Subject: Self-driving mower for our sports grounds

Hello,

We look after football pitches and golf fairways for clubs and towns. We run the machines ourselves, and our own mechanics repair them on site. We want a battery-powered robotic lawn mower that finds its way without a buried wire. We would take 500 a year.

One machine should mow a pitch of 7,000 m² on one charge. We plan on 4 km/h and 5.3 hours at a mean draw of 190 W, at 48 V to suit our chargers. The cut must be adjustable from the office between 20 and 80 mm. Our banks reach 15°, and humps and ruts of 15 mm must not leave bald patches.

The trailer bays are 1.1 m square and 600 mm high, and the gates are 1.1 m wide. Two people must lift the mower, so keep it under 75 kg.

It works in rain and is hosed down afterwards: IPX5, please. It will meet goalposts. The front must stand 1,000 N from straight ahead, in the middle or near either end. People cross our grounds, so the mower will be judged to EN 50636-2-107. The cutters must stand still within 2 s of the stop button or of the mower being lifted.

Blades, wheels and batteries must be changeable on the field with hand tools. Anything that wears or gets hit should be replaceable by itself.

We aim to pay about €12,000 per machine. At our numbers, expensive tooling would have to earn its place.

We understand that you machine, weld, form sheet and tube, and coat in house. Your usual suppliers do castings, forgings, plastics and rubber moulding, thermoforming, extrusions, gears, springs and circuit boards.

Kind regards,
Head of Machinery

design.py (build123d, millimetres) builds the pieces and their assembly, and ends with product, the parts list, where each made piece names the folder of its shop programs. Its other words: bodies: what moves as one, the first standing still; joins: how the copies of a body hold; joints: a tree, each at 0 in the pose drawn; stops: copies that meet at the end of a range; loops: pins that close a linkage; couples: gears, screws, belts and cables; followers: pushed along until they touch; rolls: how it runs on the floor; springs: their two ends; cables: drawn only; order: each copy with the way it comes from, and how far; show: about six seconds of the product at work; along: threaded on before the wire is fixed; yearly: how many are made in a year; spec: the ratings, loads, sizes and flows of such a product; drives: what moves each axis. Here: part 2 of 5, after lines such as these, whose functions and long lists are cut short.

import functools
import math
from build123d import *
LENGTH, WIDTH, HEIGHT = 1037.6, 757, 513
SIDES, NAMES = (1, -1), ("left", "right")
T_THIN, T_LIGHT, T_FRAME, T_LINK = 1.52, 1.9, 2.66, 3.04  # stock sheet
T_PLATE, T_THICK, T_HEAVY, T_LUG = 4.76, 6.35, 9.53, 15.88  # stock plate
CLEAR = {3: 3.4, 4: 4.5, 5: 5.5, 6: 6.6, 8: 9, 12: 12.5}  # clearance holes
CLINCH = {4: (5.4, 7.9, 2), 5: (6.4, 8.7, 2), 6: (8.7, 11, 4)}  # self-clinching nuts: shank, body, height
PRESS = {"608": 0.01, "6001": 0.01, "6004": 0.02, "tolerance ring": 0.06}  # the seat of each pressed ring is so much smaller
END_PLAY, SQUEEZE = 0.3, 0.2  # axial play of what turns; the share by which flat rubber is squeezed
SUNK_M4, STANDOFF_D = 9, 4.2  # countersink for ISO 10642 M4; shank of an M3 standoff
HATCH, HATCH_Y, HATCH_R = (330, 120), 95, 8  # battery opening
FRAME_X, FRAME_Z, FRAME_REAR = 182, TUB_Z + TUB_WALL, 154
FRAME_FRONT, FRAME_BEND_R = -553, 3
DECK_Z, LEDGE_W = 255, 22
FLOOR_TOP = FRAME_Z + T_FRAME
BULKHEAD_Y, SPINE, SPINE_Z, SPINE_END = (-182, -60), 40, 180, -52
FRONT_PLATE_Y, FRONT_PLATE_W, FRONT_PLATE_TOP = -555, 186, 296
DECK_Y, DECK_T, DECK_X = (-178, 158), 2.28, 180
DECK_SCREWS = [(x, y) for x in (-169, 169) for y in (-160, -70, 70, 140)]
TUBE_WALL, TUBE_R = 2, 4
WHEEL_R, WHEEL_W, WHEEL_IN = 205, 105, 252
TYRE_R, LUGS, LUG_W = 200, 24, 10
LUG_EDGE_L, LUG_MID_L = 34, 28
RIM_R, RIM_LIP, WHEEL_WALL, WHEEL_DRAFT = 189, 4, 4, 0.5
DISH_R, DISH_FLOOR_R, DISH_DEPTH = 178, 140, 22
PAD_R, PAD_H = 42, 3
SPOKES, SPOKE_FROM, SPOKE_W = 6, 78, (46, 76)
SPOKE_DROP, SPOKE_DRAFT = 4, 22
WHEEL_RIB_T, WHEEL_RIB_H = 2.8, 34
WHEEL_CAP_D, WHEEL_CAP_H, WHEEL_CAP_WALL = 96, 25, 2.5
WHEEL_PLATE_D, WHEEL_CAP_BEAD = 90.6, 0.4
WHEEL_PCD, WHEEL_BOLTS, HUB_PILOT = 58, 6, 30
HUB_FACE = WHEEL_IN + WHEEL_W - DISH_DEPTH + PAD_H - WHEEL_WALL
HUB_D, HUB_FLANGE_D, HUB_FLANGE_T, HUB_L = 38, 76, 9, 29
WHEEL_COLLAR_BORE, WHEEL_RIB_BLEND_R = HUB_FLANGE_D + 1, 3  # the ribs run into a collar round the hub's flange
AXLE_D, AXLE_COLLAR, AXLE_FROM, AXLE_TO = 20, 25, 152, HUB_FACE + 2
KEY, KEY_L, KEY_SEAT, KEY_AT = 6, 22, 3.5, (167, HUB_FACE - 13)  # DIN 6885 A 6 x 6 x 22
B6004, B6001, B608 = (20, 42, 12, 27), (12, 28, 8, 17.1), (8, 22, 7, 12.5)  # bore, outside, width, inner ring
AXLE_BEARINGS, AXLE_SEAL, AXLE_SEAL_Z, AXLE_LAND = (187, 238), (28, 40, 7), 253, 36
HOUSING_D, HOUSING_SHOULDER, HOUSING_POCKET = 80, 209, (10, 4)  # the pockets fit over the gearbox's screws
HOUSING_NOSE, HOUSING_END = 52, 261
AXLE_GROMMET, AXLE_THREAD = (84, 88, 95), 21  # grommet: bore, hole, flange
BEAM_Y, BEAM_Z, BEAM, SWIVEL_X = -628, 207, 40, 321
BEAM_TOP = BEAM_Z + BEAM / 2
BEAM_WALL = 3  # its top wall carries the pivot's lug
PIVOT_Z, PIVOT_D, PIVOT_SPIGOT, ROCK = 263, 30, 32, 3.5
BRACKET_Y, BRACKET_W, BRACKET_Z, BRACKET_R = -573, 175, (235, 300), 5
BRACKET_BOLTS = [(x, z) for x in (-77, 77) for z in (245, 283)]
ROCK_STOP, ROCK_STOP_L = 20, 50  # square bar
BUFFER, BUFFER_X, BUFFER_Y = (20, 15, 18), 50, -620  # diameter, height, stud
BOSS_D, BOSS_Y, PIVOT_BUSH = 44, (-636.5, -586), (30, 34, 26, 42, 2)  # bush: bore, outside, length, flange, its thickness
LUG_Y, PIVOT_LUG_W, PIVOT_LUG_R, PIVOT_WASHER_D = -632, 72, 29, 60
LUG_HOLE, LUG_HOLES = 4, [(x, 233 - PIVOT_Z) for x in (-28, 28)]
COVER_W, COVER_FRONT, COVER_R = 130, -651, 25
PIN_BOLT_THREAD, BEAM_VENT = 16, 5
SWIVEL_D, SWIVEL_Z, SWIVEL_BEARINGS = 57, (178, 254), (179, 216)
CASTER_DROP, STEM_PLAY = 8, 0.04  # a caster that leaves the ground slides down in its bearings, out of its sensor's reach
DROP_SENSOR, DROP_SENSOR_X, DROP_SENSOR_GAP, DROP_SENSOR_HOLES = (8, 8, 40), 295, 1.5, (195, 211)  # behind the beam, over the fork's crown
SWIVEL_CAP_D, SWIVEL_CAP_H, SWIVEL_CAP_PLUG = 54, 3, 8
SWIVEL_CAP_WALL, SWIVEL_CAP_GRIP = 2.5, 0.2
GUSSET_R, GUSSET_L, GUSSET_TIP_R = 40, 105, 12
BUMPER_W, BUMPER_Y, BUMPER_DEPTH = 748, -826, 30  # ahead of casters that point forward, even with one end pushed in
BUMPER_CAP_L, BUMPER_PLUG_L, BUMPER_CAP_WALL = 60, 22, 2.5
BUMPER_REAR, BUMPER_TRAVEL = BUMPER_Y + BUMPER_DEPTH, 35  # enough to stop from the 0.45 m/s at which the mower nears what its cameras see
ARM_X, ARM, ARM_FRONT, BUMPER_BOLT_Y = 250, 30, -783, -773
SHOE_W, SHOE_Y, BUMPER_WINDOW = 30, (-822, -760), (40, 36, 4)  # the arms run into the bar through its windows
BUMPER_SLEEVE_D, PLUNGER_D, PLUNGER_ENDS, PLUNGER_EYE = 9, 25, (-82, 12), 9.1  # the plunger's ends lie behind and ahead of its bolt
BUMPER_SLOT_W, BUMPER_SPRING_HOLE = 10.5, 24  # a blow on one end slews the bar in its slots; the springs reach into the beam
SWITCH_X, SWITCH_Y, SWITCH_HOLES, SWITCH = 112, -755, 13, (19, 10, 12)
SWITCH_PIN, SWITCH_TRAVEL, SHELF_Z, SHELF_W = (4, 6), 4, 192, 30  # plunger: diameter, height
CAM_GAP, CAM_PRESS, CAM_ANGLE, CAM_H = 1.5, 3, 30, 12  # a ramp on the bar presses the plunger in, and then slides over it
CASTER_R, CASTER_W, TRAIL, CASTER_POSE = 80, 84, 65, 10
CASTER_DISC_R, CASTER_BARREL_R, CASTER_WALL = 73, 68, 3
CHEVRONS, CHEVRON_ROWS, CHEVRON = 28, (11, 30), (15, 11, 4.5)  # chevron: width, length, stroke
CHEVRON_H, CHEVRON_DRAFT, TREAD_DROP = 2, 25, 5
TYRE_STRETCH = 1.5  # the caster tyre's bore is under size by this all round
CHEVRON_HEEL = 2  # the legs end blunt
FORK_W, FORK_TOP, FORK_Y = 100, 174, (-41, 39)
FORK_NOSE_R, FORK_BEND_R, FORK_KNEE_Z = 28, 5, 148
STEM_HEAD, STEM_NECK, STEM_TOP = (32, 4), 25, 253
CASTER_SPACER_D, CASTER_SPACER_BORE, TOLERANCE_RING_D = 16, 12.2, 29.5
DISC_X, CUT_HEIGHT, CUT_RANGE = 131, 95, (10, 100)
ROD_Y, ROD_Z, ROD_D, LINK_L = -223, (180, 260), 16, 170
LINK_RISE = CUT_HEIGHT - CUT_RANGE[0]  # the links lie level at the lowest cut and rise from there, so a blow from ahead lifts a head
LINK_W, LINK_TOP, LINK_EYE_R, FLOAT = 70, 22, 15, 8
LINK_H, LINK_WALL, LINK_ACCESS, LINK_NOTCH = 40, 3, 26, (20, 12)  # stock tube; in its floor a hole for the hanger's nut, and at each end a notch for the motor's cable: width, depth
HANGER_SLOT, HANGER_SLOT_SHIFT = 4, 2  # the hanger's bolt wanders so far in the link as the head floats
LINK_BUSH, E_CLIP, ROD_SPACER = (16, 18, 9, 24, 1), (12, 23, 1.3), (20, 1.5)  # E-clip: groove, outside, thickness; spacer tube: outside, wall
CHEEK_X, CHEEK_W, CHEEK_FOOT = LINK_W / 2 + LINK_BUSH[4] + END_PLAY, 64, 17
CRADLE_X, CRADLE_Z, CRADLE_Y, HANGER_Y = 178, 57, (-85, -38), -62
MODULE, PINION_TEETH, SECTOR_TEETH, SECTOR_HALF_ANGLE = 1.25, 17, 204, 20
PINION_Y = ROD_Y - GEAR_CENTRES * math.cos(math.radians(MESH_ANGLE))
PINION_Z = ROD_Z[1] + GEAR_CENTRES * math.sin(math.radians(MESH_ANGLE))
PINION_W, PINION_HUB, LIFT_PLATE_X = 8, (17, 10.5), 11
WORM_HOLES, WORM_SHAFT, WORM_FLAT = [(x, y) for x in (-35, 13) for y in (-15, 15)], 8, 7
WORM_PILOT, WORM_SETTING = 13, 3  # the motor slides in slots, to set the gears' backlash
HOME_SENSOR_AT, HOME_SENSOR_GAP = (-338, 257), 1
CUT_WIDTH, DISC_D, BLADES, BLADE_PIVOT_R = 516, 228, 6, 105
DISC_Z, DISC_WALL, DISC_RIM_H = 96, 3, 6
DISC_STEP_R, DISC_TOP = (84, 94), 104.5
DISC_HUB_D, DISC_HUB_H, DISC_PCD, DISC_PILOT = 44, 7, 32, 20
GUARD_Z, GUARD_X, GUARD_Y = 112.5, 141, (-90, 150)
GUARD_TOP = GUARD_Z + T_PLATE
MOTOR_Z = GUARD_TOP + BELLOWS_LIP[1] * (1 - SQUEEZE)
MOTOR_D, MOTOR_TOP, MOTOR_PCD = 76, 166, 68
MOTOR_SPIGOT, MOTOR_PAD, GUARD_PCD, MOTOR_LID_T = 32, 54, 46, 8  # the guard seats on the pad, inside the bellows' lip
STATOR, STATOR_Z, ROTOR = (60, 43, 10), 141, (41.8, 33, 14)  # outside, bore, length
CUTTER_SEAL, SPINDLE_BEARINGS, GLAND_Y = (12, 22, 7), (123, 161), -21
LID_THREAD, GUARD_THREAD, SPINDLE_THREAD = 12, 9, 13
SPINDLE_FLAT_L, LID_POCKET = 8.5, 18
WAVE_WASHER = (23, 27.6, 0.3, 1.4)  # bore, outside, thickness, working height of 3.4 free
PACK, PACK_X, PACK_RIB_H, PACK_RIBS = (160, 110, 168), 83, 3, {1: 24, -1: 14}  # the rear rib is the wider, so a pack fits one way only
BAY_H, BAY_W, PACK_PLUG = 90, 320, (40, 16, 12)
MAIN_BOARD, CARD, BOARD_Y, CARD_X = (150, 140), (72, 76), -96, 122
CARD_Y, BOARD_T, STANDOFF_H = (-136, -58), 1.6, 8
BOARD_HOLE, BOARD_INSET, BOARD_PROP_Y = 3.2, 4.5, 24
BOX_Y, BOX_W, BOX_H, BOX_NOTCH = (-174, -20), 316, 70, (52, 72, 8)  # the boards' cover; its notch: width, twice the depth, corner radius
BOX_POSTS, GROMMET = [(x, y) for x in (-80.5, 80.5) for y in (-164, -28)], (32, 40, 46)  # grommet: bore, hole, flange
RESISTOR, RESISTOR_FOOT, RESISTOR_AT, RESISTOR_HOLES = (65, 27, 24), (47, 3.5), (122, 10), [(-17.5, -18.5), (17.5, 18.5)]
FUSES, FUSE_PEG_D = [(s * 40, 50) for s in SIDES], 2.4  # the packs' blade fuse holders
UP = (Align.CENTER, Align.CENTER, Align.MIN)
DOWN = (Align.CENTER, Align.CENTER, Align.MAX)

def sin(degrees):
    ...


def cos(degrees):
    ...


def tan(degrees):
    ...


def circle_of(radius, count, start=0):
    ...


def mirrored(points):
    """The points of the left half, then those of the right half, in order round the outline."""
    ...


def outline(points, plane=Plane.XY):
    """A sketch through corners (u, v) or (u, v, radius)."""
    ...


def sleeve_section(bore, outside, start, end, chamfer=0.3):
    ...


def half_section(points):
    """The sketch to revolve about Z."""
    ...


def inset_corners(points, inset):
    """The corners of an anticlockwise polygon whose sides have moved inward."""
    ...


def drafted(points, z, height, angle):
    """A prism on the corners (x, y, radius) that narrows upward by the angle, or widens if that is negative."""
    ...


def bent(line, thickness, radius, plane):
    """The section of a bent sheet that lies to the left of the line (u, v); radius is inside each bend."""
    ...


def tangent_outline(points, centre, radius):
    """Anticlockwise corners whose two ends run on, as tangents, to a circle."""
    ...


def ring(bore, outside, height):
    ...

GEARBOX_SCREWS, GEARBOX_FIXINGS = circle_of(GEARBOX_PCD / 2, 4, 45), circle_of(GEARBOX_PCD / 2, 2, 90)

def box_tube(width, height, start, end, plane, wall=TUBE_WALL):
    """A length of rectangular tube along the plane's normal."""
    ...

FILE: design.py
def make_front_plate():
    with BuildPart() as plate:
        with BuildSketch():
            add(outline(mirrored([(FRONT_PLATE_W / 2 - 30, FLOOR_TOP), (FRONT_PLATE_W / 2, BEAM_TOP), (FRONT_PLATE_W / 2, FRONT_PLATE_TOP, 10)])))
            with Locations(BRACKET_BOLTS):
                Circle(3, mode=Mode.SUBTRACT)
        extrude(amount=T_HEAVY)
    return plate.part


def worm_screws():
    """Places (y, z) of the lift motor's screws; its motor points forward."""
    return [(PINION_Y + u, PINION_Z + v) for u, v in WORM_HOLES]


def make_lift_plate():
    """Stands on the spine and carries the lift motor; drawn in (y, z)."""
    foot, top = SPINE_Z + SPINE / 2, PINION_Z + 24
    with BuildPart() as plate:
        with BuildSketch():
            add(outline([(PINION_Y - 60, foot), (PINION_Y + 60, foot), (PINION_Y + 24, top, 8), (PINION_Y - 46, top, 8)]))
            with Locations((PINION_Y, PINION_Z)):
                SlotCenterToCenter(WORM_SETTING, WORM_PILOT + 1, mode=Mode.SUBTRACT)
            with Locations(worm_screws()):
                SlotCenterToCenter(WORM_SETTING, 5, mode=Mode.SUBTRACT)
            with Locations(HOME_SENSOR_AT):
                Circle(4, mode=Mode.SUBTRACT)
        extrude(amount=T_PLATE)
    return plate.part


def board_holes(size):
    return [(a * (size[0] / 2 - BOARD_INSET), b * (size[1] / 2 - BOARD_INSET)) for a in (-1, 1) for b in (-1, 1)]


CARDS = [(s * CARD_X, y) for s in SIDES for y in CARD_Y]
MAIN_HOLES = board_holes(MAIN_BOARD) + [at for s in SIDES for at in ((0, s * BOARD_PROP_Y), (s * (MAIN_BOARD[0] / 2 - BOARD_INSET), 0))]
STANDOFFS = [(x, BOARD_Y + y) for x, y in MAIN_HOLES] + [(a + x, b + y) for a, b in CARDS for x, y in board_holes(CARD)]
RESISTOR_SCREWS = [(RESISTOR_AT[0] + x, RESISTOR_AT[1] + y) for x, y in RESISTOR_HOLES]
BAY_SCREWS = [(x, HATCH_Y + y) for x in (-135, 135) for y in (-30, 30)]
PLUG_SCREWS = [(s * PACK_X + x, HATCH_Y) for s in SIDES for x in (-29, 29)]
DECK_NUTS = BOX_POSTS + BAY_SCREWS + RESISTOR_SCREWS
DECK_CABLES = [(s * 45, 14) for s in SIDES]
DECK_TOP = DECK_Z + DECK_T


def make_deck():
    """Ties the frame's sides together, and carries the boards and the battery bay."""
    with BuildPart() as deck:
        with BuildSketch():
            add(outline(mirrored([(DECK_X, DECK_Y[0], 6), (DECK_X, DECK_Y[1], 6)])))
            for places, d in (
                (DECK_SCREWS, CLEAR[5]), (STANDOFFS, STANDOFF_D), (DECK_NUTS, CLINCH[4][0]), (PLUG_SCREWS, CLEAR[4]), (DECK_CABLES, GROMMET[1]),
            ):
                with Locations(places):
                    Circle(d / 2, mode=Mode.SUBTRACT)
            with Locations([(s * PACK_X, HATCH_Y) for s in SIDES]):
                RectangleRounded(PACK_PLUG[0] + 1, PACK_PLUG[1] + 1, 1, mode=Mode.SUBTRACT)
        extrude(amount=DECK_T)
    return deck.part


def make_battery_bay():
    """Channel in which the two packs stand; their ribs run in its slots."""
    half = PACK[1] / 2 + 0.5 + T_LIGHT
    with BuildPart() as bay:
        extrude(bent([(-half, BAY_H), (-half, 0), (half, 0), (half, BAY_H)], T_LIGHT, T_LIGHT, Plane.YZ), amount=BAY_W / 2, both=True)
        for way, width in PACK_RIBS.items():
            rib = width / 2 + 0.5
            for s in SIDES:
                slot = [(s * PACK_X + x, z) for x, z in mirrored([(rib, 20), (rib, BAY_H - 6), (rib + 4, BAY_H)])]
                extrude(outline(slot, Plane.XZ), amount=-way * half, mode=Mode.SUBTRACT)
        with BuildSketch():
            with Locations([(x, y - HATCH_Y) for x, y in BAY_SCREWS]):
                Circle(CLEAR[4] / 2)
            with Locations([(s * PACK_X, 0) for s in SIDES]):
                RectangleRounded(72, 24, 4)
        extrude(amount=T_LIGHT, mode=Mode.SUBTRACT)
    return bay.part


def make_electronics_cover():
    """A roof on four posts, fitted after the harness: it keeps drips off the boards, and leaves the shell's three sockets open."""
    with BuildPart() as cover:
        with BuildSketch():
            add(outline(mirrored([(BOX_W / 2, y, 8) for y in BOX_Y])))
            with Locations((0, BOX_Y[0])):
                RectangleRounded(*BOX_NOTCH, mode=Mode.SUBTRACT)
            with Locations(BOX_POSTS):
                Circle(CLEAR[4] / 2, mode=Mode.SUBTRACT)
        extrude(amount=T_THIN)
    return cover.part


def bare_board(size, holes, fuses=()):
    with BuildPart() as board:
        with BuildSketch():
            Rectangle(*size)
            with Locations(holes):
                Circle(BOARD_HOLE / 2, mode=Mode.SUBTRACT)
            for at in fuses:
                with Locations(at):
                    Circle(FUSE_PEG_D / 2, mode=Mode.SUBTRACT)
        extrude(amount=BOARD_T)
    return board.part


def make_main_board():
    return bare_board(MAIN_BOARD, MAIN_HOLES, FUSES)


def make_driver_card():
    return bare_board(CARD, board_holes(CARD))


# ---------------------------------------------------------------- wheel drives

HOUSING_BORE_END = AXLE_BEARINGS[1] + B6004[2]
AXLE_HOUSING = [
    (B6004[1] / 2, FRAME_X, 0.5), (HOUSING_D / 2, FRAME_X, 1), (HOUSING_D / 2, HOUSING_SHOULDER, 0.5), (HOUSING_NOSE / 2, HOUSING_SHOULDER),
    (HOUSING_NOSE / 2, HOUSING_END, 1), (AXLE_SEAL[1] / 2, HOUSING_END, 0.8),
    (AXLE_SEAL[1] / 2, AXLE_SEAL_Z), (AXLE_LAND / 2, AXLE_SEAL_Z), (AXLE_LAND / 2, HOUSING_BORE_END), (B6004[1] / 2, HOUSING_BORE_END),
]
AXLE = [
    (0, AXLE_FROM), (AXLE_D / 2, AXLE_FROM, 1), (AXLE_D / 2, AXLE_BEARINGS[0] + B6004[2]),
    (AXLE_COLLAR / 2, AXLE_BEARINGS[0] + B6004[2], 0.3), (AXLE_COLLAR / 2, AXLE_BEARINGS[1], 0.3),
    (AXLE_D / 2, AXLE_BEARINGS[1]), (AXLE_D / 2, HOUSING_BORE_END),
    (AXLE_D / 2 - 0.02, HOUSING_BORE_END + 0.5), (AXLE_D / 2 - 0.02, AXLE_TO, 1), (0, AXLE_TO),
]
AXLE_SPACER = [
    (AXLE_D / 2, HOUSING_BORE_END, 0.3), (13, HOUSING_BORE_END), (AXLE_SEAL[0] / 2, HOUSING_BORE_END + 2),
    (AXLE_SEAL[0] / 2, HUB_FACE - HUB_L, 0.5), (AXLE_D / 2, HUB_FACE - HUB_L, 0.3),
]
WHEEL_HUB = [
    (AXLE_D / 2, HUB_FACE - HUB_L, 0.5), (HUB_D / 2, HUB_FACE - HUB_L, 1),
    (HUB_D / 2, HUB_FACE - HUB_FLANGE_T), (HUB_FLANGE_D / 2, HUB_FACE - HUB_FLANGE_T, 0.5),
    (HUB_FLANGE_D / 2, HUB_FACE, 0.5), (HUB_PILOT / 2 - 0.1, HUB_FACE),
    (HUB_PILOT / 2 - 0.1, HUB_FACE + WHEEL_WALL, 0.8), (AXLE_D / 2, HUB_FACE + WHEEL_WALL, 0.5),
]
KEY_TOP = AXLE_D / 2 + 2.8  # keyway in a hub, DIN 6885


def make_axle_housing():
    """Carries the wheel's two bearings and its lip seal through the tub's wall."""
    with BuildPart() as housing:
        revolve(half_section(AXLE_HOUSING), Axis.Z)
        with Locations([(*at, FRAME_X) for at in GEARBOX_SCREWS]):
            Cylinder(CLEAR[6] / 2, HOUSING_SHOULDER - FRAME_X, align=UP, mode=Mode.SUBTRACT)
        with Locations([(*at, FRAME_X) for at in GEARBOX_FIXINGS]):
            Cylinder(HOUSING_POCKET[0] / 2, HOUSING_POCKET[1], align=UP, mode=Mode.SUBTRACT)
    return housing.part


def make_axle():
    with BuildPart() as axle:
        revolve(half_section(AXLE), Axis.Z)
        with BuildSketch(Plane.YZ.offset(AXLE_D / 2 - KEY_SEAT)):
            with Locations([(0, z) for z in KEY_AT]):
                SlotOverall(KEY_L + 0.2, KEY, rotation=90)
        extrude(amount=KEY, mode=Mode.SUBTRACT)
        with Locations((0, 0, AXLE_TO)):
            Cylinder(4, AXLE_THREAD, align=DOWN, mode=Mode.SUBTRACT)  # M8
    return axle.part


def make_axle_spacer():
    """The lip seal runs on it."""
    with BuildPart() as spacer:
        revolve(half_section(AXLE_SPACER), Axis.Z)
    return spacer.part


def make_wheel_hub():
    with BuildPart() as hub:
        revolve(half_section(WHEEL_HUB), Axis.Z)
        Box(KEY_TOP, KEY, 2 * WIDTH, align=(Align.MIN, Align.CENTER, Align.CENTER), mode=Mode.SUBTRACT)
        with Locations([(*at, HUB_FACE) for at in circle_of(WHEEL_PCD / 2, WHEEL_BOLTS)]):
            Cylinder(3, HUB_FLANGE_T, align=DOWN, mode=Mode.SUBTRACT)
    return hub.part


def barrel(z):
    """The radius on which the tyre sits."""
    return RIM_R + (WHEEL_W - z) * tan(WHEEL_DRAFT)


@functools.cache
def wheel_form(inset):
    """The drive wheel as a solid, with z = 0 at its inner rim: its outside, or with inset the room behind its face."""
    floor, top = WHEEL_W - DISH_DEPTH - inset, WHEEL_W - inset
    lean = (DISH_R - DISH_FLOOR_R) / DISH_DEPTH
    shift = inset * (math.hypot(1, lean) - lean)
    side = [(barrel(-inset) - inset, -inset), (barrel(top) - inset, top, 2 - inset / 3)]
    face = [(DISH_R + shift, top), (DISH_FLOOR_R + shift, floor), (PAD_R - inset / 4 + 1, floor), (PAD_R - inset / 4, floor + PAD_H), (0, floor + PAD_H)]
    with BuildPart() as form:
        revolve(outline([(0, side[0][1]), *side, *face], Plane.XZ), Axis.Z)
        add([Rot(0, 0, 360 * k / SPOKES) * spoke_form(inset) for k in range(SPOKES)])
    return form.part


def spoke_form(inset):
    foot, rise = WHEEL_W - DISH_DEPTH - WHEEL_WALL - 1, DISH_DEPTH + WHEEL_WALL + 1 - SPOKE_DROP - inset
    end = DISH_R + 2
    plan = [(SPOKE_FROM, -SPOKE_W[0] / 2, 16), (end + 20, -SPOKE_W[1] / 2, 16), (end + 20, SPOKE_W[1] / 2, 16), (SPOKE_FROM, SPOKE_W[0] / 2, 16)]
    with BuildPart() as spoke:
        add(drafted(inset_corners(plan, inset / cos(SPOKE_DRAFT)), foot, rise, SPOKE_DRAFT))
        if not inset:
            fillet(spoke.faces().sort_by(Axis.Z)[-1].edges(), 3)
        Cylinder(end, 2 * WHEEL_W, align=UP, mode=Mode.INTERSECT)
    return spoke.part


def wheel_ribs():
    """Behind the face: a collar round the hub's flange, and radial ribs from it to the rim, between the spokes.."""
    floor, bore = WHEEL_W - DISH_DEPTH - WHEEL_WALL, WHEEL_COLLAR_BORE / 2
    mouth, seat = floor - WHEEL_RIB_H, floor + PAD_H
    mouth_r = bore + (seat - mouth) * tan(WHEEL_DRAFT)
    with BuildPart() as ribs:
        with BuildSketch(Plane.XY.offset(mouth).rotated((0, 0, 180 / SPOKES))) as star:
            Circle(bore + WHEEL_WALL)
            with PolarLocations(0, SPOKES):
                Rectangle(RIM_R - 2, WHEEL_RIB_T, align=(Align.MIN, Align.CENTER))
            fillet(star.vertices().sort_by_distance((0, 0, 0))[:2 * SPOKES], WHEEL_RIB_BLEND_R)
        extrude(amount=WHEEL_W - mouth)
        draft([f for f in ribs.faces() if abs(f.normal_at().Z) < 0.5], Plane.XY.offset(floor), -WHEEL_DRAFT)
        revolve(half_section([(0, mouth), (mouth_r + 0.5, mouth), (mouth_r, mouth + 0.5), (bore, seat), (0, seat)]), Axis.Z, mode=Mode.SUBTRACT)
    return ribs.part


def make_drive_wheel():
    lip = [(RIM_R - 1, 0), (RIM_R + RIM_LIP, 0), (RIM_R + RIM_LIP, RIM_LIP - 1.2), (RIM_R + RIM_LIP - 1, RIM_LIP), (RIM_R - 1, RIM_LIP)]
    with BuildPart() as wheel:
        add(wheel_form(0))
        revolve(outline(lip, Plane.XZ), Axis.Z)  # the tyre stops against this lip
        add(wheel_form(WHEEL_WALL) - wheel_ribs(), mode=Mode.SUBTRACT)
        Cylinder(HUB_PILOT / 2, WHEEL_W, align=UP, mode=Mode.SUBTRACT)
        with PolarLocations(WHEEL_PCD / 2, WHEEL_BOLTS):
            Cylinder(CLEAR[6] / 2, WHEEL_W, align=UP, mode=Mode.SUBTRACT)
    return wheel.part


def make_drive_tyre():
    recess = RIM_R + RIM_LIP + 0.4
    band = [(barrel(RIM_LIP), RIM_LIP), (recess, RIM_LIP), (recess, 0), (TYRE_R, 0, 3), (TYRE_R, WHEEL_W - 1, 3), (barrel(WHEEL_W - 1), WHEEL_W - 1)]
    lug = [(TYRE_R - 4, -LUG_W / 2 - 1), (WHEEL_R, -LUG_W / 2 + 1.5, 2), (WHEEL_R, LUG_W / 2 - 1.5, 2), (TYRE_R - 4, LUG_W / 2 + 1)]
    bars = [(1, LUG_EDGE_L, 0), (WHEEL_W - 2 - LUG_EDGE_L, LUG_EDGE_L, 0), ((WHEEL_W - LUG_MID_L) / 2, LUG_MID_L, 0.5)]
    with BuildPart() as tyre:
        revolve(outline(band, Plane.XZ), Axis.Z)
        for start, length, stagger in bars:
            bar = extrude(outline(lug, Plane.XY.offset(start)), amount=length, mode=Mode.PRIVATE)
            with PolarLocations(0, LUGS, 360 * stagger / LUGS):
                add(bar)
    return tyre.part


def make_wheel_plate():
    """Spreads the wheel bolts' load."""
    with BuildPart() as plate:
        with BuildSketch():
            Circle(WHEEL_PLATE_D / 2)
            Circle(HUB_PILOT / 2 + 1, mode=Mode.SUBTRACT)
            with PolarLocations(WHEEL_PCD / 2, WHEEL_BOLTS):
                Circle(CLEAR[6] / 2, mode=Mode.SUBTRACT)
        extrude(amount=T_FRAME)
    return plate.part


def pry_notch():
    """A screwdriver lifts the wheel cap here."""
    with BuildPart() as notch:
        extrude(outline(mirrored([(5, 0), (4.5, 1.5)]), Plane.XZ.offset(2 - WHEEL_PLATE_D / 2)), amount=-6)
    return notch.part


def make_wheel_cap():
    r, under = WHEEL_PLATE_D / 2, WHEEL_CAP_H - WHEEL_CAP_WALL
    bead = [(r + 0.2, 0), (r - WHEEL_CAP_BEAD, PAD_H - 0.8), (r - WHEEL_CAP_BEAD, PAD_H), (r + 0.1, PAD_H)]  # snaps behind the wheel plate
    inside = [(r + 0.03, PAD_H + T_FRAME), (r - 0.5, under, 1.5), (0, under)]
    outside = [(0, WHEEL_CAP_H), (WHEEL_CAP_D / 2 - 0.7, WHEEL_CAP_H, 4), (WHEEL_CAP_D / 2, 0)]
    with BuildPart() as cap:
        revolve(outline([*bead, *inside, *outside], Plane.XZ), Axis.Z)
        add(pry_notch(), mode=Mode.SUBTRACT)
    return cap.part


# ---------------------------------------------------------------- front beam and bumper

BRACKET_FACE = BRACKET_Y - T_HEAVY
PIN_SHOULDER = BRACKET_FACE - BOSS_Y[1] - PIVOT_BUSH[4]  # from the bracket to the rear bush
PIN_END = BRACKET_FACE - BOSS_Y[0] + PIVOT_BUSH[4] + END_PLAY
PIVOT_PIN = [
    (0, 2 - T_HEAVY), (PIVOT_SPIGOT / 2, 2 - T_HEAVY, 0.5), (PIVOT_SPIGOT / 2, 0), (PIVOT_BUSH[3] / 2, 0), (PIVOT_BUSH[3] / 2, PIN_SHOULDER),
    (PIVOT_D / 2 - 0.03, PIN_SHOULDER), (PIVOT_D / 2 - 0.03, PIN_END, 0.8), (0, PIN_END),
]
BOSS_L = BOSS_Y[1] - BOSS_Y[0]
PIVOT_BOSS = sleeve_section(PIVOT_BUSH[1], BOSS_D, 0, BOSS_L, 0.5)
SWIVEL_SEAT = (B6004[1] - PRESS["6004"]) / 2
SWIVEL_HOUSING = [
    (SWIVEL_SEAT, SWIVEL_Z[0], 0.5), (SWIVEL_D / 2, SWIVEL_Z[0], 0.8), (SWIVEL_D / 2, SWIVEL_Z[1], 0.8),
    (SWIVEL_SEAT, SWIVEL_Z[1], 0.8), (SWIVEL_SEAT, SWIVEL_BEARINGS[1]),
    (SWIVEL_SEAT - 2, SWIVEL_BEARINGS[1]), (SWIVEL_SEAT - 2, SWIVEL_BEARINGS[0] + B6004[2]), (SWIVEL_SEAT, SWIVEL_BEARINGS[0] + B6004[2]),
]


def make_pivot_bracket():
    """Bolted through the tub to the frame; the beam's pin and its two stops are welded on it. It bears 374 N m from a blow on the bumper's end."""
    with BuildPart() as bracket:
        with BuildSketch(Plane.XZ.offset(-BRACKET_Y)):
            with Locations((0, sum(BRACKET_Z) / 2)):
                RectangleRounded(BRACKET_W, BRACKET_Z[1] - BRACKET_Z[0], BRACKET_R)
            with Locations(BRACKET_BOLTS):
                Circle(CLEAR[6] / 2, mode=Mode.SUBTRACT)
            with Locations((0, PIVOT_Z)):
                Circle(PIVOT_SPIGOT / 2 + 0.1, mode=Mode.SUBTRACT)
        extrude(amount=T_HEAVY)
    return bracket.part


def make_rock_stop():
    """Bears 1.4 kN when one caster carries the whole front."""
    with BuildPart() as stop:
        with Locations((0, BRACKET_FACE - BUFFER_Y, 0)):
            Box(ROCK_STOP, ROCK_STOP_L, ROCK_STOP, align=(Align.CENTER, Align.MAX, Align.MIN))
        Cylinder(3, ROCK_STOP, align=UP, mode=Mode.SUBTRACT)  # M6
    return stop.part


def make_pivot_pin():
    with BuildPart() as pin:
        revolve(half_section(PIVOT_PIN), Axis.Z)
        with Locations((0, 0, PIN_END)):
            Cylinder(4, PIN_BOLT_THREAD, align=DOWN, mode=Mode.SUBTRACT)  # M8
    return pin.part


def make_pivot_washer():
    return ring(CLEAR[8], PIVOT_WASHER_D, T_LINK)


def make_centre_cover():
    half = COVER_W / 2 - T_THIN
    plan = mirrored([(BRACKET_W / 2, BRACKET_FACE), (half, BRACKET_FACE), (half, COVER_FRONT + T_THIN)])
    with BuildPart() as cover:
        extrude(bent(plan, T_THIN, [T_THIN, COVER_R, COVER_R, T_THIN], Plane.XY.offset(BRACKET_Z[0])), amount=BRACKET_Z[1] - BRACKET_Z[0])
        tips = cover.edges().filter_by(Axis.Y).group_by(Axis.X)
        fillet(tips[0] + tips[-1], BRACKET_R)
        with Locations([(x, BRACKET_FACE, z) for x, z in BRACKET_BOLTS]):
            Cylinder(CLEAR[6] / 2, 4 * T_THIN, rotation=(90, 0, 0), mode=Mode.SUBTRACT)
    return cover.part


BEAM_END = SWIVEL_X - 20
DROP_SENSOR_SCREWS = [(s * DROP_SENSOR_X, BEAM / 2, z - BEAM_Z) for s in SIDES for z in DROP_SENSOR_HOLES]


def make_front_beam():
    with BuildPart() as beam:
        add(box_tube(BEAM, BEAM, -BEAM_END, BEAM_END, Plane.YZ, BEAM_WALL))
        with Locations([(s * SWIVEL_X, 0) for s in SIDES]):
            Cylinder(SWIVEL_D / 2, BEAM, mode=Mode.SUBTRACT)  # saddles for the swivel housings
        with Locations((0, 0, -BEAM / 2)):
            Cylinder(BEAM_VENT / 2, 3 * BEAM_WALL, mode=Mode.SUBTRACT)  # vent and drain
        with Locations([(s * ARM_X, -BEAM / 2, 0) for s in SIDES]):
            Cylinder(BUMPER_SPRING_HOLE / 2, 3 * BEAM_WALL, rotation=(90, 0, 0), mode=Mode.SUBTRACT)
        with Locations(DROP_SENSOR_SCREWS):
            Cylinder(1.5, 3 * BEAM_WALL, rotation=(90, 0, 0), mode=Mode.SUBTRACT)  # M3
    return beam.part


def make_pivot_lug():
    """Stands on the beam; drawn about the pivot."""
    foot = BEAM_TOP - PIVOT_Z
    with BuildPart() as lug:
        with BuildSketch():
            Circle(PIVOT_LUG_R)
            add(outline(tangent_outline(
                [(-PIVOT_LUG_W / 2, foot + 10), (-PIVOT_LUG_W / 2, foot), (PIVOT_LUG_W / 2, foot), (PIVOT_LUG_W / 2, foot + 10)], (0, 0), PIVOT_LUG_R,
            )))
        extrude(amount=T_LUG)
        Cylinder(BOSS_D / 2 + 0.1, T_LUG, align=UP, mode=Mode.SUBTRACT)
        with Locations(LUG_HOLES):
            Cylinder(LUG_HOLE / 2, T_LUG, align=UP, mode=Mode.SUBTRACT)
    return lug.part


def make_pivot_boss():
    with BuildPart() as boss:
        revolve(half_section(PIVOT_BOSS), Axis.Z)
    return boss.part


def make_swivel_housing():
    with BuildPart() as housing:
        revolve(half_section(SWIVEL_HOUSING), Axis.Z)
    return housing.part


def make_gusset():
    with BuildPart() as gusset:
        with BuildSketch():
            Circle(GUSSET_R)
            add(outline(tangent_outline([(-GUSSET_L, GUSSET_TIP_R - 1, 8), (-GUSSET_L, 1 - GUSSET_TIP_R, 8)], (0, 0), GUSSET_R)))
            Circle(SWIVEL_D / 2 + 0.15, mode=Mode.SUBTRACT)
        extrude(amount=T_PLATE)
    return gusset.part


def make_swivel_cap():
    """A soft plug, pushed into the housing."""
    r, under = SWIVEL_SEAT + SWIVEL_CAP_GRIP, SWIVEL_CAP_H - SWIVEL_CAP_WALL
    inside = [(r - SWIVEL_CAP_WALL, -SWIVEL_CAP_PLUG), (r - SWIVEL_CAP_WALL - 0.2, under, 1), (0, under)]
    outside = [(0, SWIVEL_CAP_H), (SWIVEL_CAP_D / 2 - 0.1, SWIVEL_CAP_H, 1.5), (SWIVEL_CAP_D / 2, 0), (r, 0, 0.6), (r, -2.8), (r - 0.8, -SWIVEL_CAP_PLUG)]
    with BuildPart() as cap:
        revolve(outline([*inside, *outside], Plane.XZ), Axis.Z)
    return cap.part


ARM_L = BEAM_Y - BEAM / 2 - ARM_FRONT
ARM_SLOT_X, ARM_SLOT = BEAM_Y - BEAM / 2 - BUMPER_BOLT_Y - BUMPER_TRAVEL / 2, (BUMPER_TRAVEL + BUMPER_SLEEVE_D, BUMPER_SLOT_W)


def make_bumper_arm():
    """From the beam at x = 0 forward; the bumper's bolt slides in its slot."""
    with BuildPart() as arm:
        add(box_tube(ARM, ARM, 0, ARM_L, Plane.YZ))
        with BuildSketch():
            with Locations((ARM_SLOT_X, 0)):
                SlotOverall(*ARM_SLOT)
        extrude(amount=ARM, both=True, mode=Mode.SUBTRACT)
    return arm.part


SHELF_SCREWS = [(k * SWITCH_HOLES / 2, SWITCH_Y - BEAM_Y + BEAM / 2) for k in (-1, 1)]


def make_switch_shelf():
    reach = SWITCH_Y - SWITCH[1] / 2 - (BEAM_Y - BEAM / 2)
    with BuildPart() as shelf:
        with BuildSketch():
            add(outline(mirrored([(SHELF_W / 2, reach, 4), (SHELF_W / 2, 0)])))
            with Locations(SHELF_SCREWS):
                Circle(1.5, mode=Mode.SUBTRACT)
        extrude(amount=T_LINK)
    return shelf.part

BUMPER_END = BUMPER_W / 2 - BUMPER_CAP_L
CAP_BOLT_X = BUMPER_END - BUMPER_PLUG_L / 2


def make_bumper_bar():
    with BuildPart() as bar:
        add(box_tube(BUMPER_DEPTH, BEAM, -BUMPER_END, BUMPER_END, Plane.YZ))
        with BuildSketch(Plane.XZ.offset(-BUMPER_DEPTH / 2)):
            with Locations([(s * ARM_X, 0) for s in SIDES]):
                RectangleRounded(*BUMPER_WINDOW)
        extrude(amount=TUBE_R + 1, mode=Mode.SUBTRACT)
        with Locations([(s * CAP_BOLT_X, 0) for s in SIDES]):
            Cylinder(CLEAR[6] / 2, 2 * BEAM, mode=Mode.SUBTRACT)
    return bar.part


def bumper_cap_form(inset):
    """The bumper's end along +z from the tube: the front, at -y, sweeps back to the tip."""
    half, tip = BUMPER_DEPTH / 2 - inset, BUMPER_CAP_L - inset
    with BuildPart() as form:
        with BuildSketch(Plane.YZ):
            with BuildLine():
                Polyline((-half + 0.1, 0), (-half + 0.1, -1), (half, -1), (half - 0.5, tip), (half - 12 + inset, tip))
                TangentArc((-half + 0.1, 0), (half - 12 + inset, tip), tangent=(0.02, 1))
            make_face()
        extrude(amount=BEAM / 2 - inset, both=True)
        extrude(outline(mirrored([(BEAM / 2 - inset, -1), (BEAM / 2 - inset - 0.6, tip + 1)]), Plane.XZ), amount=BUMPER_DEPTH, both=True, mode=Mode.INTERSECT)
        fillet([e for e in form.edges() if e.bounding_box().max.Z > 1], TUBE_R - inset)
        split(bisect_by=Plane.XY)
    return form.part


def bumper_cap_room():
    half_x, half_y = (size / 2 - TUBE_WALL - BUMPER_CAP_WALL + 0.2 for size in (BEAM, BUMPER_DEPTH))
    with BuildPart() as room:
        add(drafted(mirrored([(half_x, -half_y, 2), (half_x, half_y, 2)]), -BUMPER_PLUG_L, BUMPER_PLUG_L + BUMPER_CAP_L, 0.5))
        add(
            bumper_cap_form(BUMPER_CAP_WALL + 0.5) + Pos(0, 0, 0.01) * Box(BEAM, BUMPER_DEPTH, BUMPER_PLUG_L + 1, align=DOWN, mode=Mode.PRIVATE),
            mode=Mode.INTERSECT,
        )
    return room.part


def make_bumper_cap():
    with BuildPart() as cap:
        add(bumper_cap_form(0))
        with BuildSketch():
            RectangleRounded(BEAM - 2 * TUBE_WALL - 0.1, BUMPER_DEPTH - 2 * TUBE_WALL - 0.1, TUBE_R - TUBE_WALL)
        extrude(amount=-BUMPER_PLUG_L, taper=0.5)  # plug, bolted in the tube
        add(bumper_cap_room(), mode=Mode.SUBTRACT)
        with Locations((0, 0, -BUMPER_PLUG_L / 2)):
            Cylinder(CLEAR[6] / 2, BEAM, rotation=(0, 90, 0), mode=Mode.SUBTRACT)
    return cap.part


SHOE_HALF = BEAM / 2 - TUBE_WALL
SHOE_GAP = 2 * (SHOE_HALF - T_FRAME)


def make_bumper_shoe():
    """Welded in the bumper's window, one over and one under an arm; drawn about its bolt."""
    with BuildPart() as shoe:
        with BuildSketch():
            add(outline(mirrored([(SHOE_W / 2, y - BUMPER_BOLT_Y, r) for y, r in zip(SHOE_Y, (2, 8))])))
            Circle(CLEAR[6] / 2, mode=Mode.SUBTRACT)
        extrude(amount=T_FRAME)
    return shoe.part


SWITCH_TOP = SHELF_Z + T_LINK + SWITCH[2]


def make_switch_cam():
    """Welded on edge behind the bumper."""
    r, sole, rise = SWITCH_PIN[0] / 2, SWITCH_TOP + SWITCH_PIN[1] - CAM_PRESS, CAM_PRESS + 1
    heel = SWITCH_Y - CAM_GAP - (r + (CAM_PRESS - r) * cos(CAM_ANGLE)) / sin(CAM_ANGLE)
    tip = heel + rise / tan(CAM_ANGLE)
    with BuildPart() as cam:
        extrude(outline([(BUMPER_REAR, sole), (heel, sole, 4), (tip, sole + rise), (tip, sole + CAM_H, 3), (BUMPER_REAR, sole + CAM_H)]), amount=T_PLATE)
    return cam.part


SPRING_PLUNGER = [(0, PLUNGER_ENDS[0]), (PLUNGER_D / 2, PLUNGER_ENDS[0], 1), (PLUNGER_D / 2, PLUNGER_ENDS[1], 1), (0, PLUNGER_ENDS[1])]
SPRING_SEAT_Y = BEAM_Y + BEAM / 2 - BEAM_WALL
BUMPER_SPRING = dict(wire=2, outer=22, active_coils=9, free_length=95, fitted_length=SPRING_SEAT_Y - BUMPER_BOLT_Y + PLUNGER_ENDS[0])


def make_spring_plunger():
    """Passes the spring's force to the bumper's bolt."""
    with BuildPart() as plunger:
        revolve(half_section(SPRING_PLUNGER), Axis.Z)
        Cylinder(PLUNGER_EYE / 2, 2 * PLUNGER_D, rotation=(90, 0, 0), mode=Mode.SUBTRACT)
    return plunger.part


def coil(spring):
    return ring(spring["outer"] - 2 * spring["wire"], spring["outer"], spring["fitted_length"])


def make_bumper_spring():
    return coil(BUMPER_SPRING)


# ---------------------------------------------------------------- casters

FORK_UNDER = FORK_TOP - T_PLATE
STEM_SEAT_TOP, STEM_R = SWIVEL_BEARINGS[1] + B6004[2] + CASTER_DROP, (B6004[0] - STEM_PLAY) / 2
CASTER_STEM = [
    (0, FORK_UNDER - STEM_HEAD[1]), (STEM_HEAD[0] / 2, FORK_UNDER - STEM_HEAD[1], 1),
    (STEM_HEAD[0] / 2, FORK_UNDER), (STEM_NECK / 2, FORK_UNDER), (STEM_NECK / 2, SWIVEL_BEARINGS[0], 0.3),
    (STEM_R, SWIVEL_BEARINGS[0]), (STEM_R, STEM_SEAT_TOP, 0.8), (6, STEM_SEAT_TOP), (6, STEM_TOP, 1.2), (0, STEM_TOP),
]
STEM_SPACER = sleeve_section(B6004[0] + 0.2, STEM_NECK, SWIVEL_BEARINGS[0] + B6004[2], SWIVEL_BEARINGS[1])
CASTER_BEARING_Z = CASTER_W / 2 - B6001[2]
COLLAR_L = FORK_W / 2 - T_PLATE - CASTER_W / 2
CASTER_COLLAR = sleeve_section(CASTER_SPACER_BORE, CASTER_SPACER_D, 0, COLLAR_L)
CASTER_SPACER = sleeve_section(CASTER_SPACER_BORE, CASTER_SPACER_D, 0, 2 * CASTER_BEARING_Z)
CASTER_SEAT_Z = CASTER_BEARING_Z - END_PLAY / 2


def make_stem_spacer():
    """Between the inner rings."""
    with BuildPart() as spacer:
        revolve(half_section(STEM_SPACER), Axis.Z)
    return spacer.part


def make_caster_stem():
    with BuildPart() as stem:
        revolve(half_section(CASTER_STEM), Axis.Z)
    return stem.part


def make_caster_fork():
    half, front, rear = FORK_W / 2, *FORK_Y
    low = CASTER_R - FORK_NOSE_R
    with BuildPart() as fork:
        extrude(bent([(half, low), (half, FORK_TOP), (-half, FORK_TOP), (-half, low)], T_PLATE, FORK_BEND_R, Plane.XZ), amount=2 * TRAIL, both=True)
        with BuildSketch(Plane.YZ):
            add(outline(tangent_outline(
                [(rear, FORK_KNEE_Z, 10), (rear, FORK_TOP), (front, FORK_TOP), (front, FORK_KNEE_Z - 8, 40)], (TRAIL, CASTER_R), FORK_NOSE_R,
            )))
            with Locations((TRAIL, CASTER_R)):
                Circle(FORK_NOSE_R)
                Circle(CLEAR[12] / 2, mode=Mode.SUBTRACT)
        extrude(amount=half, both=True, mode=Mode.INTERSECT)
        with Locations((0, 0, FORK_TOP)):
            Cylinder(STEM_NECK / 2 + 0.1, T_PLATE, align=DOWN, mode=Mode.SUBTRACT)
    return fork.part


def make_caster_half():
    """Two of these are bonded together inside the tyre."""
    top, seat, wall = CASTER_W / 2, (TOLERANCE_RING_D - PRESS["tolerance ring"]) / 2, CASTER_WALL
    hub = [
        (seat, top, 0.5), (seat, CASTER_SEAT_Z), (11.5, CASTER_SEAT_Z), (11.1, 0), (13.6, 0),
        (14, CASTER_SEAT_Z - wall - 1), (seat + wall, CASTER_SEAT_Z - wall), (seat + wall + 0.1, top - wall),
    ]
    barrel_wall = [(CASTER_BARREL_R - wall, top - wall, 1.5), (CASTER_BARREL_R - wall + 0.4, 0), (CASTER_BARREL_R - 0.4, 0), (CASTER_BARREL_R, top - wall)]
    with BuildPart() as half:
        revolve(outline([*hub, *barrel_wall, (CASTER_DISC_R, top - wall), (CASTER_DISC_R, top, 1.5)], Plane.XZ), Axis.Z)
    return half.part


def make_caster_tyre():
    half, crown, bore = CASTER_W / 2 - CASTER_WALL, CASTER_R - CHEVRON_H, CASTER_BARREL_R - TYRE_STRETCH
    arc = (half**2 + TREAD_DROP**2) / (2 * TREAD_DROP)
    (width, length, stroke), sunk = CHEVRON, 1  # the lugs start under the tread
    leg = [(width / 2 - stroke, -length / 2), (width / 2, -length / 2), (width / 2, CHEVRON_HEEL - length / 2)]
    chevron = [(0, -length / 6), *mirrored([*leg, (1, length / 2)])]
    with BuildPart() as tyre:
        with BuildSketch(Plane.XZ):
            with BuildLine():
                Polyline((crown - TREAD_DROP, half), (bore, half), (bore - 0.4, 0), (bore, -half), (crown - TREAD_DROP, -half))
                ThreePointArc((crown - TREAD_DROP, -half), (crown, 0), (crown - TREAD_DROP, half))
            make_face()
        revolve(axis=Axis.Z)
        lugs = []
        for row in (s * z for s in SIDES for z in CHEVRON_ROWS):
            lean = math.degrees(math.asin(row / arc))
            way = -1 if abs(row) == CHEVRON_ROWS[0] else 1  # the outer rows point the other way
            tread = Plane((crown - arc * (1 - cos(lean)), 0, row), (-way * sin(lean), 0, way * cos(lean)), (cos(lean), 0, sin(lean)))
            lug = loft([outline(inset_corners(chevron, z * tan(CHEVRON_DRAFT)), tread.offset(z)) for z in (-sunk, CHEVRON_H)], ruled=True, mode=Mode.PRIVATE)
            lugs += [Rot(0, 0, 360 * k / CHEVRONS) * lug for k in range(CHEVRONS)]
        add(lugs)
    return tyre.part


def make_caster_collar():
    with BuildPart() as collar:
        revolve(half_section(CASTER_COLLAR), Axis.Z)
    return collar.part


def make_caster_spacer():
    with BuildPart() as spacer:
        revolve(half_section(CASTER_SPACER), Axis.Z)
    return spacer.part


# ---------------------------------------------------------------- height lift

ROD_HALF, PIN_R = FRAME_X, ROD_D / 2 - 0.03
CLIP_X = [s * (DISC_X + CHEEK_X + E_CLIP[2] / 2) for s in SIDES]
SPACER_X, SPACER_END = (SPINE / 2, LINK_BUSH[2] / 2), DISC_X - CHEEK_X  # on the lower and the upper rod; they keep the heads apart
PIVOT_ROD = [(0, -ROD_HALF), (PIN_R, -ROD_HALF, 0.5), (PIN_R, ROD_HALF, 0.5), (0, ROD_HALF)]
HEAD_PIN = [(0, -CHEEK_X), (PIN_R, -CHEEK_X, 0.5), (PIN_R, CHEEK_X, 0.5), (0, CHEEK_X)]
CLIP_GROOVE, PIN_THREAD = E_CLIP[2] + 0.2, 14
LIP_Y = CRADLE_Y[0] - T_FRAME
LIP_Z = LINK_TOP / cos(FLOAT) - LIP_Y * tan(FLOAT)  # a link that has floated fully meets the cradle's lip
FLOAT_SPRING = dict(wire=1.2, outer=14, active_coils=7, free_length=44, fitted_length=CRADLE_Z - LINK_TOP)
SECTOR_R, PINION_R = MODULE * SECTOR_TEETH / 2, MODULE * PINION_TEETH / 2
GEAR_BACKLASH = 0.1
PINION_BLANK = [
    (WORM_SHAFT / 2, -PINION_W / 2, 0.3), (PINION_R + MODULE, -PINION_W / 2), (PINION_R + MODULE, PINION_W / 2), (PINION_HUB[0] / 2, PINION_W / 2),
    (PINION_HUB[0] / 2, PINION_HUB[1], 0.3), (WORM_SHAFT / 2, PINION_HUB[1], 0.5),
]
PINION_SCREW_Z = (PINION_W / 2 + PINION_HUB[1]) / 2


def pin_with_threads(section, half, thread):
    with BuildPart() as pin:
        revolve(half_section(section), Axis.Z)
        for s, align in zip(SIDES, (DOWN, UP)):
            with Locations((0, 0, s * half)):
                Cylinder(thread / 2, PIN_THREAD, align=align, mode=Mode.SUBTRACT)
    return pin.part


def make_pivot_rod():
    with BuildPart() as rod:
        add(pin_with_threads(PIVOT_ROD, ROD_HALF, 5))
        with Locations([(0, 0, z - CLIP_GROOVE / 2) for z in CLIP_X]):
            add(ring(E_CLIP[0], 2 * ROD_D, CLIP_GROOVE), mode=Mode.SUBTRACT)
    return rod.part


def make_head_pin():
    return pin_with_threads(HEAD_PIN, CHEEK_X, 5)


def rod_spacer(start):
    return ring(ROD_SPACER[0] - 2 * ROD_SPACER[1], ROD_SPACER[0], SPACER_END - start)


def make_lower_spacer():
    return rod_spacer(SPACER_X[0])


def make_upper_spacer():
    return rod_spacer(SPACER_X[1])


LINK_ENDS, LINK_AXIS_Z, HANGER_SLOT_Y = (-LINK_L - LINK_EYE_R, LINK_EYE_R), LINK_TOP - LINK_H / 2, HANGER_Y - HANGER_SLOT_SHIFT


def make_link():
    """Four of them make the two parallelograms."""
    with BuildPart() as link:
        add(box_tube(LINK_W, LINK_H, *LINK_ENDS, Plane((0, 0, LINK_AXIS_Z), (1, 0, 0), (0, 1, 0)), LINK_WALL))
        with Locations((0, 0), (0, -LINK_L)):
            Cylinder(LINK_BUSH[1] / 2, LINK_W, rotation=(0, 90, 0), mode=Mode.SUBTRACT)
        with BuildSketch(Plane.XY.offset(LINK_TOP)):
            with Locations((0, HANGER_SLOT_Y)):
                SlotCenterToCenter(HANGER_SLOT, CLEAR[6], rotation=90)  # hanger bolt
        extrude(amount=-LINK_WALL, mode=Mode.SUBTRACT)
        with BuildSketch(Plane.XY.offset(LINK_TOP - LINK_H)):
            with Locations((0, HANGER_Y)):
                Circle(LINK_ACCESS / 2)
            with Locations([(0, y) for y in LINK_ENDS]):
                SlotOverall(2 * LINK_NOTCH[1], LINK_NOTCH[0], rotation=90)
        extrude(amount=LINK_WALL, mode=Mode.SUBTRACT)
    return link.part


def make_lift_cradle():
    """Swings on the upper rod; each upper link hangs from it on a bolt's nut, and is pressed down by a spring."""
    top, (front, rear) = CRADLE_Z + T_FRAME, CRADLE_Y
    edge = front + FRAME_BEND_R + 4  # where the ears' bends end
    with BuildPart() as cradle:
        extrude(
            bent([(CRADLE_X, -LINK_EYE_R), (CRADLE_X, top), (-CRADLE_X, top), (-CRADLE_X, -LINK_EYE_R)], T_FRAME, FRAME_BEND_R, Plane.XZ),
            amount=-edge, both=True,
        )
        with BuildSketch(Plane.YZ):
            Circle(LINK_EYE_R)
            add(outline(tangent_outline([(rear, CRADLE_Z - 12, 6), (rear, top), (edge, top), (edge, CRADLE_Z - 20, 10)], (0, 0), LINK_EYE_R)))
            Circle(LINK_BUSH[1] / 2, mode=Mode.SUBTRACT)
        extrude(amount=CRADLE_X, both=True, mode=Mode.INTERSECT)
        extrude(bent([(edge + 1, top), (LIP_Y, top), (LIP_Y, LIP_Z)], T_FRAME, FRAME_BEND_R, Plane.YZ), amount=CRADLE_X - 12, both=True)
        with Locations([(s * DISC_X, HANGER_Y, top) for s in SIDES]):
            Cylinder(CLINCH[6][0] / 2, T_FRAME, align=DOWN, mode=Mode.SUBTRACT)
    return cradle.part


def tooth_gap(teeth, turn):
    """The room between two involute teeth of 20 degrees, turned from +x."""
    pitch = MODULE * teeth / 2
    base, root, tip = pitch * cos(20), pitch - 1.25 * MODULE, pitch + 1.3 * MODULE
    involute = lambda r: math.tan(a := math.acos(min(base / r, 1))) - a
    half = lambda r: (math.pi * MODULE / 2 + GEAR_BACKLASH) / (2 * pitch) + involute(r) - involute(pitch)
    start = max(base, root)
    flank = lambda s: [Vector(r, 0).rotate(Axis.Z, turn + s * math.degrees(half(r))) for r in (start + (tip - start) * k / 4 for k in range(5))]
    feet = [Vector(root, 0).rotate(Axis.Z, turn + s * math.degrees(half(root))) for s in SIDES]
    corners = [flank(1)[0], *(feet if root < start else []), flank(-1)[0]]
    lines = [Edge.make_line(a, b) for a, b in zip(corners, corners[1:])]
    return Face(Wire([*lines, Edge.make_spline(flank(-1)), Edge.make_line(flank(-1)[-1], flank(1)[-1]), Edge.make_spline(flank(1))]))


def sector_blank():
    """Drawn with +x along the links and +y up."""
    tip = SECTOR_R + MODULE
    low, high = [(tip * cos(SECTOR_HALF_ANGLE), s * tip * sin(SECTOR_HALF_ANGLE)) for s in (-1, 1)]
    neck = [(-LIP_Y + 6, LIP_Z - 3, 3), (-CRADLE_Y[0] - 6, LIP_Z - 3, 3), (-CRADLE_Y[0] - 6, CRADLE_Z), (-CRADLE_Y[1], CRADLE_Z)]
    with BuildPart() as blank:
        with BuildSketch():
            add(outline(tangent_outline([low, (tip + 20, low[1]), (tip + 20, high[1]), high, *neck], (0, 0), LINK_EYE_R + 2)))
            Circle(LINK_EYE_R + 2)
            Circle(tip, mode=Mode.INTERSECT)
            Circle(LINK_BUSH[1] / 2, mode=Mode.SUBTRACT)
            add(outline([(36, -4, 5), (106, -24, 8), (106, 14, 8), (36, 14, 5)]), mode=Mode.SUBTRACT)
        extrude(amount=T_THICK)
    return blank.part


def make_lift_sector():
    count = math.ceil(SECTOR_HALF_ANGLE * SECTOR_TEETH / 360)
    with BuildPart() as sector:
        add(sector_blank())
        extrude([tooth_gap(SECTOR_TEETH, 360 * (k + 0.5) / SECTOR_TEETH) for k in range(-count, count)], amount=T_THICK, dir=(0, 0, 1), mode=Mode.SUBTRACT)
    return sector.part


def make_lift_pinion():
    with BuildPart() as pinion:
        revolve(half_section(PINION_BLANK), Axis.Z)
        extrude(
            [tooth_gap(PINION_TEETH, 360 * (k + 0.5) / PINION_TEETH) for k in range(PINION_TEETH)],
            amount=PINION_W / 2, dir=(0, 0, 1), both=True, mode=Mode.SUBTRACT,
        )
        with Locations((0, 0, PINION_SCREW_Z)):
            Cylinder(2, PINION_R, rotation=(0, 90, 0), align=UP, mode=Mode.SUBTRACT)  # M4 set screw on the shaft's flat
    return pinion.part


def make_float_spring():
    return coil(FLOAT_SPRING)


# ---------------------------------------------------------------- cutting heads

LID_TOP = MOTOR_TOP + MOTOR_LID_T
HEAD_PIN_Z = [z + LINK_RISE for z in ROD_Z]
LID_SCREWS, GUARD_SCREWS = circle_of(MOTOR_PCD / 2, 4, 45), circle_of(GUARD_PCD / 2, 4, 45)
LOW_BEARING_TOP, SEAL_TOP = SPINDLE_BEARINGS[0] + B6001[2], GUARD_Z + 0.5 + CUTTER_SEAL[2]
ROTOR_Z = STATOR_Z - (ROTOR[2] - STATOR[2]) / 2
WAVE_WASHER_Z = SPINDLE_BEARINGS[0] - WAVE_WASHER[3]  # the lower bearing slides in its seat, on a wave washer
MOTOR_HOUSING = [
    (CUTTER_SEAL[1] / 2, GUARD_Z, 0.5), (MOTOR_SPIGOT / 2, GUARD_Z, 0.8),
    (MOTOR_SPIGOT / 2, GUARD_TOP), (MOTOR_PAD / 2, GUARD_TOP, 0.3), (MOTOR_PAD / 2, MOTOR_Z),
    (MOTOR_D / 2, MOTOR_Z, 1), (MOTOR_D / 2, MOTOR_TOP, 0.5),
    (STATOR[0] / 2 + 0.03, MOTOR_TOP, 0.5), (STATOR[0] / 2 + 0.03, STATOR_Z), (STATOR[0] / 2 - 1.2, STATOR_Z), (STATOR[0] / 2 - 1.2, LOW_BEARING_TOP + 3.5),
    (B6001[1] / 2, LOW_BEARING_TOP + 3.5, 0.5), (B6001[1] / 2, WAVE_WASHER_Z), (CUTTER_SEAL[1] / 2, WAVE_WASHER_Z),
]
TOP_BEARING_TOP = SPINDLE_BEARINGS[1] + B608[2]
MOTOR_LID = [
    (0, TOP_BEARING_TOP + 2), (LID_POCKET / 2, TOP_BEARING_TOP + 2), (LID_POCKET / 2, TOP_BEARING_TOP),
    ((B608[1] - PRESS["608"]) / 2, TOP_BEARING_TOP), ((B608[1] - PRESS["608"]) / 2, SPINDLE_BEARINGS[1], 0.4),
    (STATOR[0] / 2, SPINDLE_BEARINGS[1], 0.6), (STATOR[0] / 2, MOTOR_TOP), (MOTOR_D / 2, MOTOR_TOP, 0.3), (MOTOR_D / 2, LID_TOP, 0.8), (0, LID_TOP),
]
HUB_TOP = DISC_TOP + DISC_HUB_H
SPINDLE_FOOT, SPINDLE_FLAT = DISC_TOP - DISC_WALL + 0.5, 4
SPINDLE = [
    (0, SPINDLE_FOOT), (4.98, SPINDLE_FOOT, 0.5), (4.98, HUB_TOP), (B6001[0] / 2, HUB_TOP, 0.3),
    (B6001[0] / 2, LOW_BEARING_TOP), (8, LOW_BEARING_TOP), (8, ROTOR_Z - 2),
    (ROTOR[1] / 2 + 1.5, ROTOR_Z - 2), (ROTOR[1] / 2 + 1.5, ROTOR_Z), (ROTOR[1] / 2 - 0.02, ROTOR_Z),
    (ROTOR[1] / 2 - 0.02, ROTOR_Z + ROTOR[2], 0.5), (5.5, ROTOR_Z + ROTOR[2]),
    (5.5, SPINDLE_BEARINGS[1]), (B608[0] / 2, SPINDLE_BEARINGS[1]), (B608[0] / 2, TOP_BEARING_TOP, 0.4), (0, TOP_BEARING_TOP),
]
DISC_HUB = [
    (5, DISC_TOP - DISC_WALL, 0.3), (DISC_PILOT / 2 - 0.1, DISC_TOP - DISC_WALL, 0.5), (DISC_PILOT / 2 - 0.1, DISC_TOP),
    (DISC_HUB_D / 2, DISC_TOP, 0.3), (DISC_HUB_D / 2, HUB_TOP, 0.5), (5, HUB_TOP, 0.3),
]
HUB_SCREW_Z = DISC_TOP + DISC_HUB_H / 2
DISC_SCREWS, BLADE_PIVOTS = circle_of(DISC_PCD / 2, 3, 60), circle_of(BLADE_PIVOT_R, BLADES)


def make_motor_housing():
    with BuildPart() as housing:
        revolve(half_section(MOTOR_HOUSING), Axis.Z)
        with Locations([(*at, MOTOR_TOP) for at in LID_SCREWS]):
            Cylinder(2, LID_THREAD, align=DOWN, mode=Mode.SUBTRACT)
        with Locations([(*at, GUARD_TOP) for at in GUARD_SCREWS]):
            Cylinder(2, GUARD_THREAD, align=UP, mode=Mode.SUBTRACT)
    return housing.part
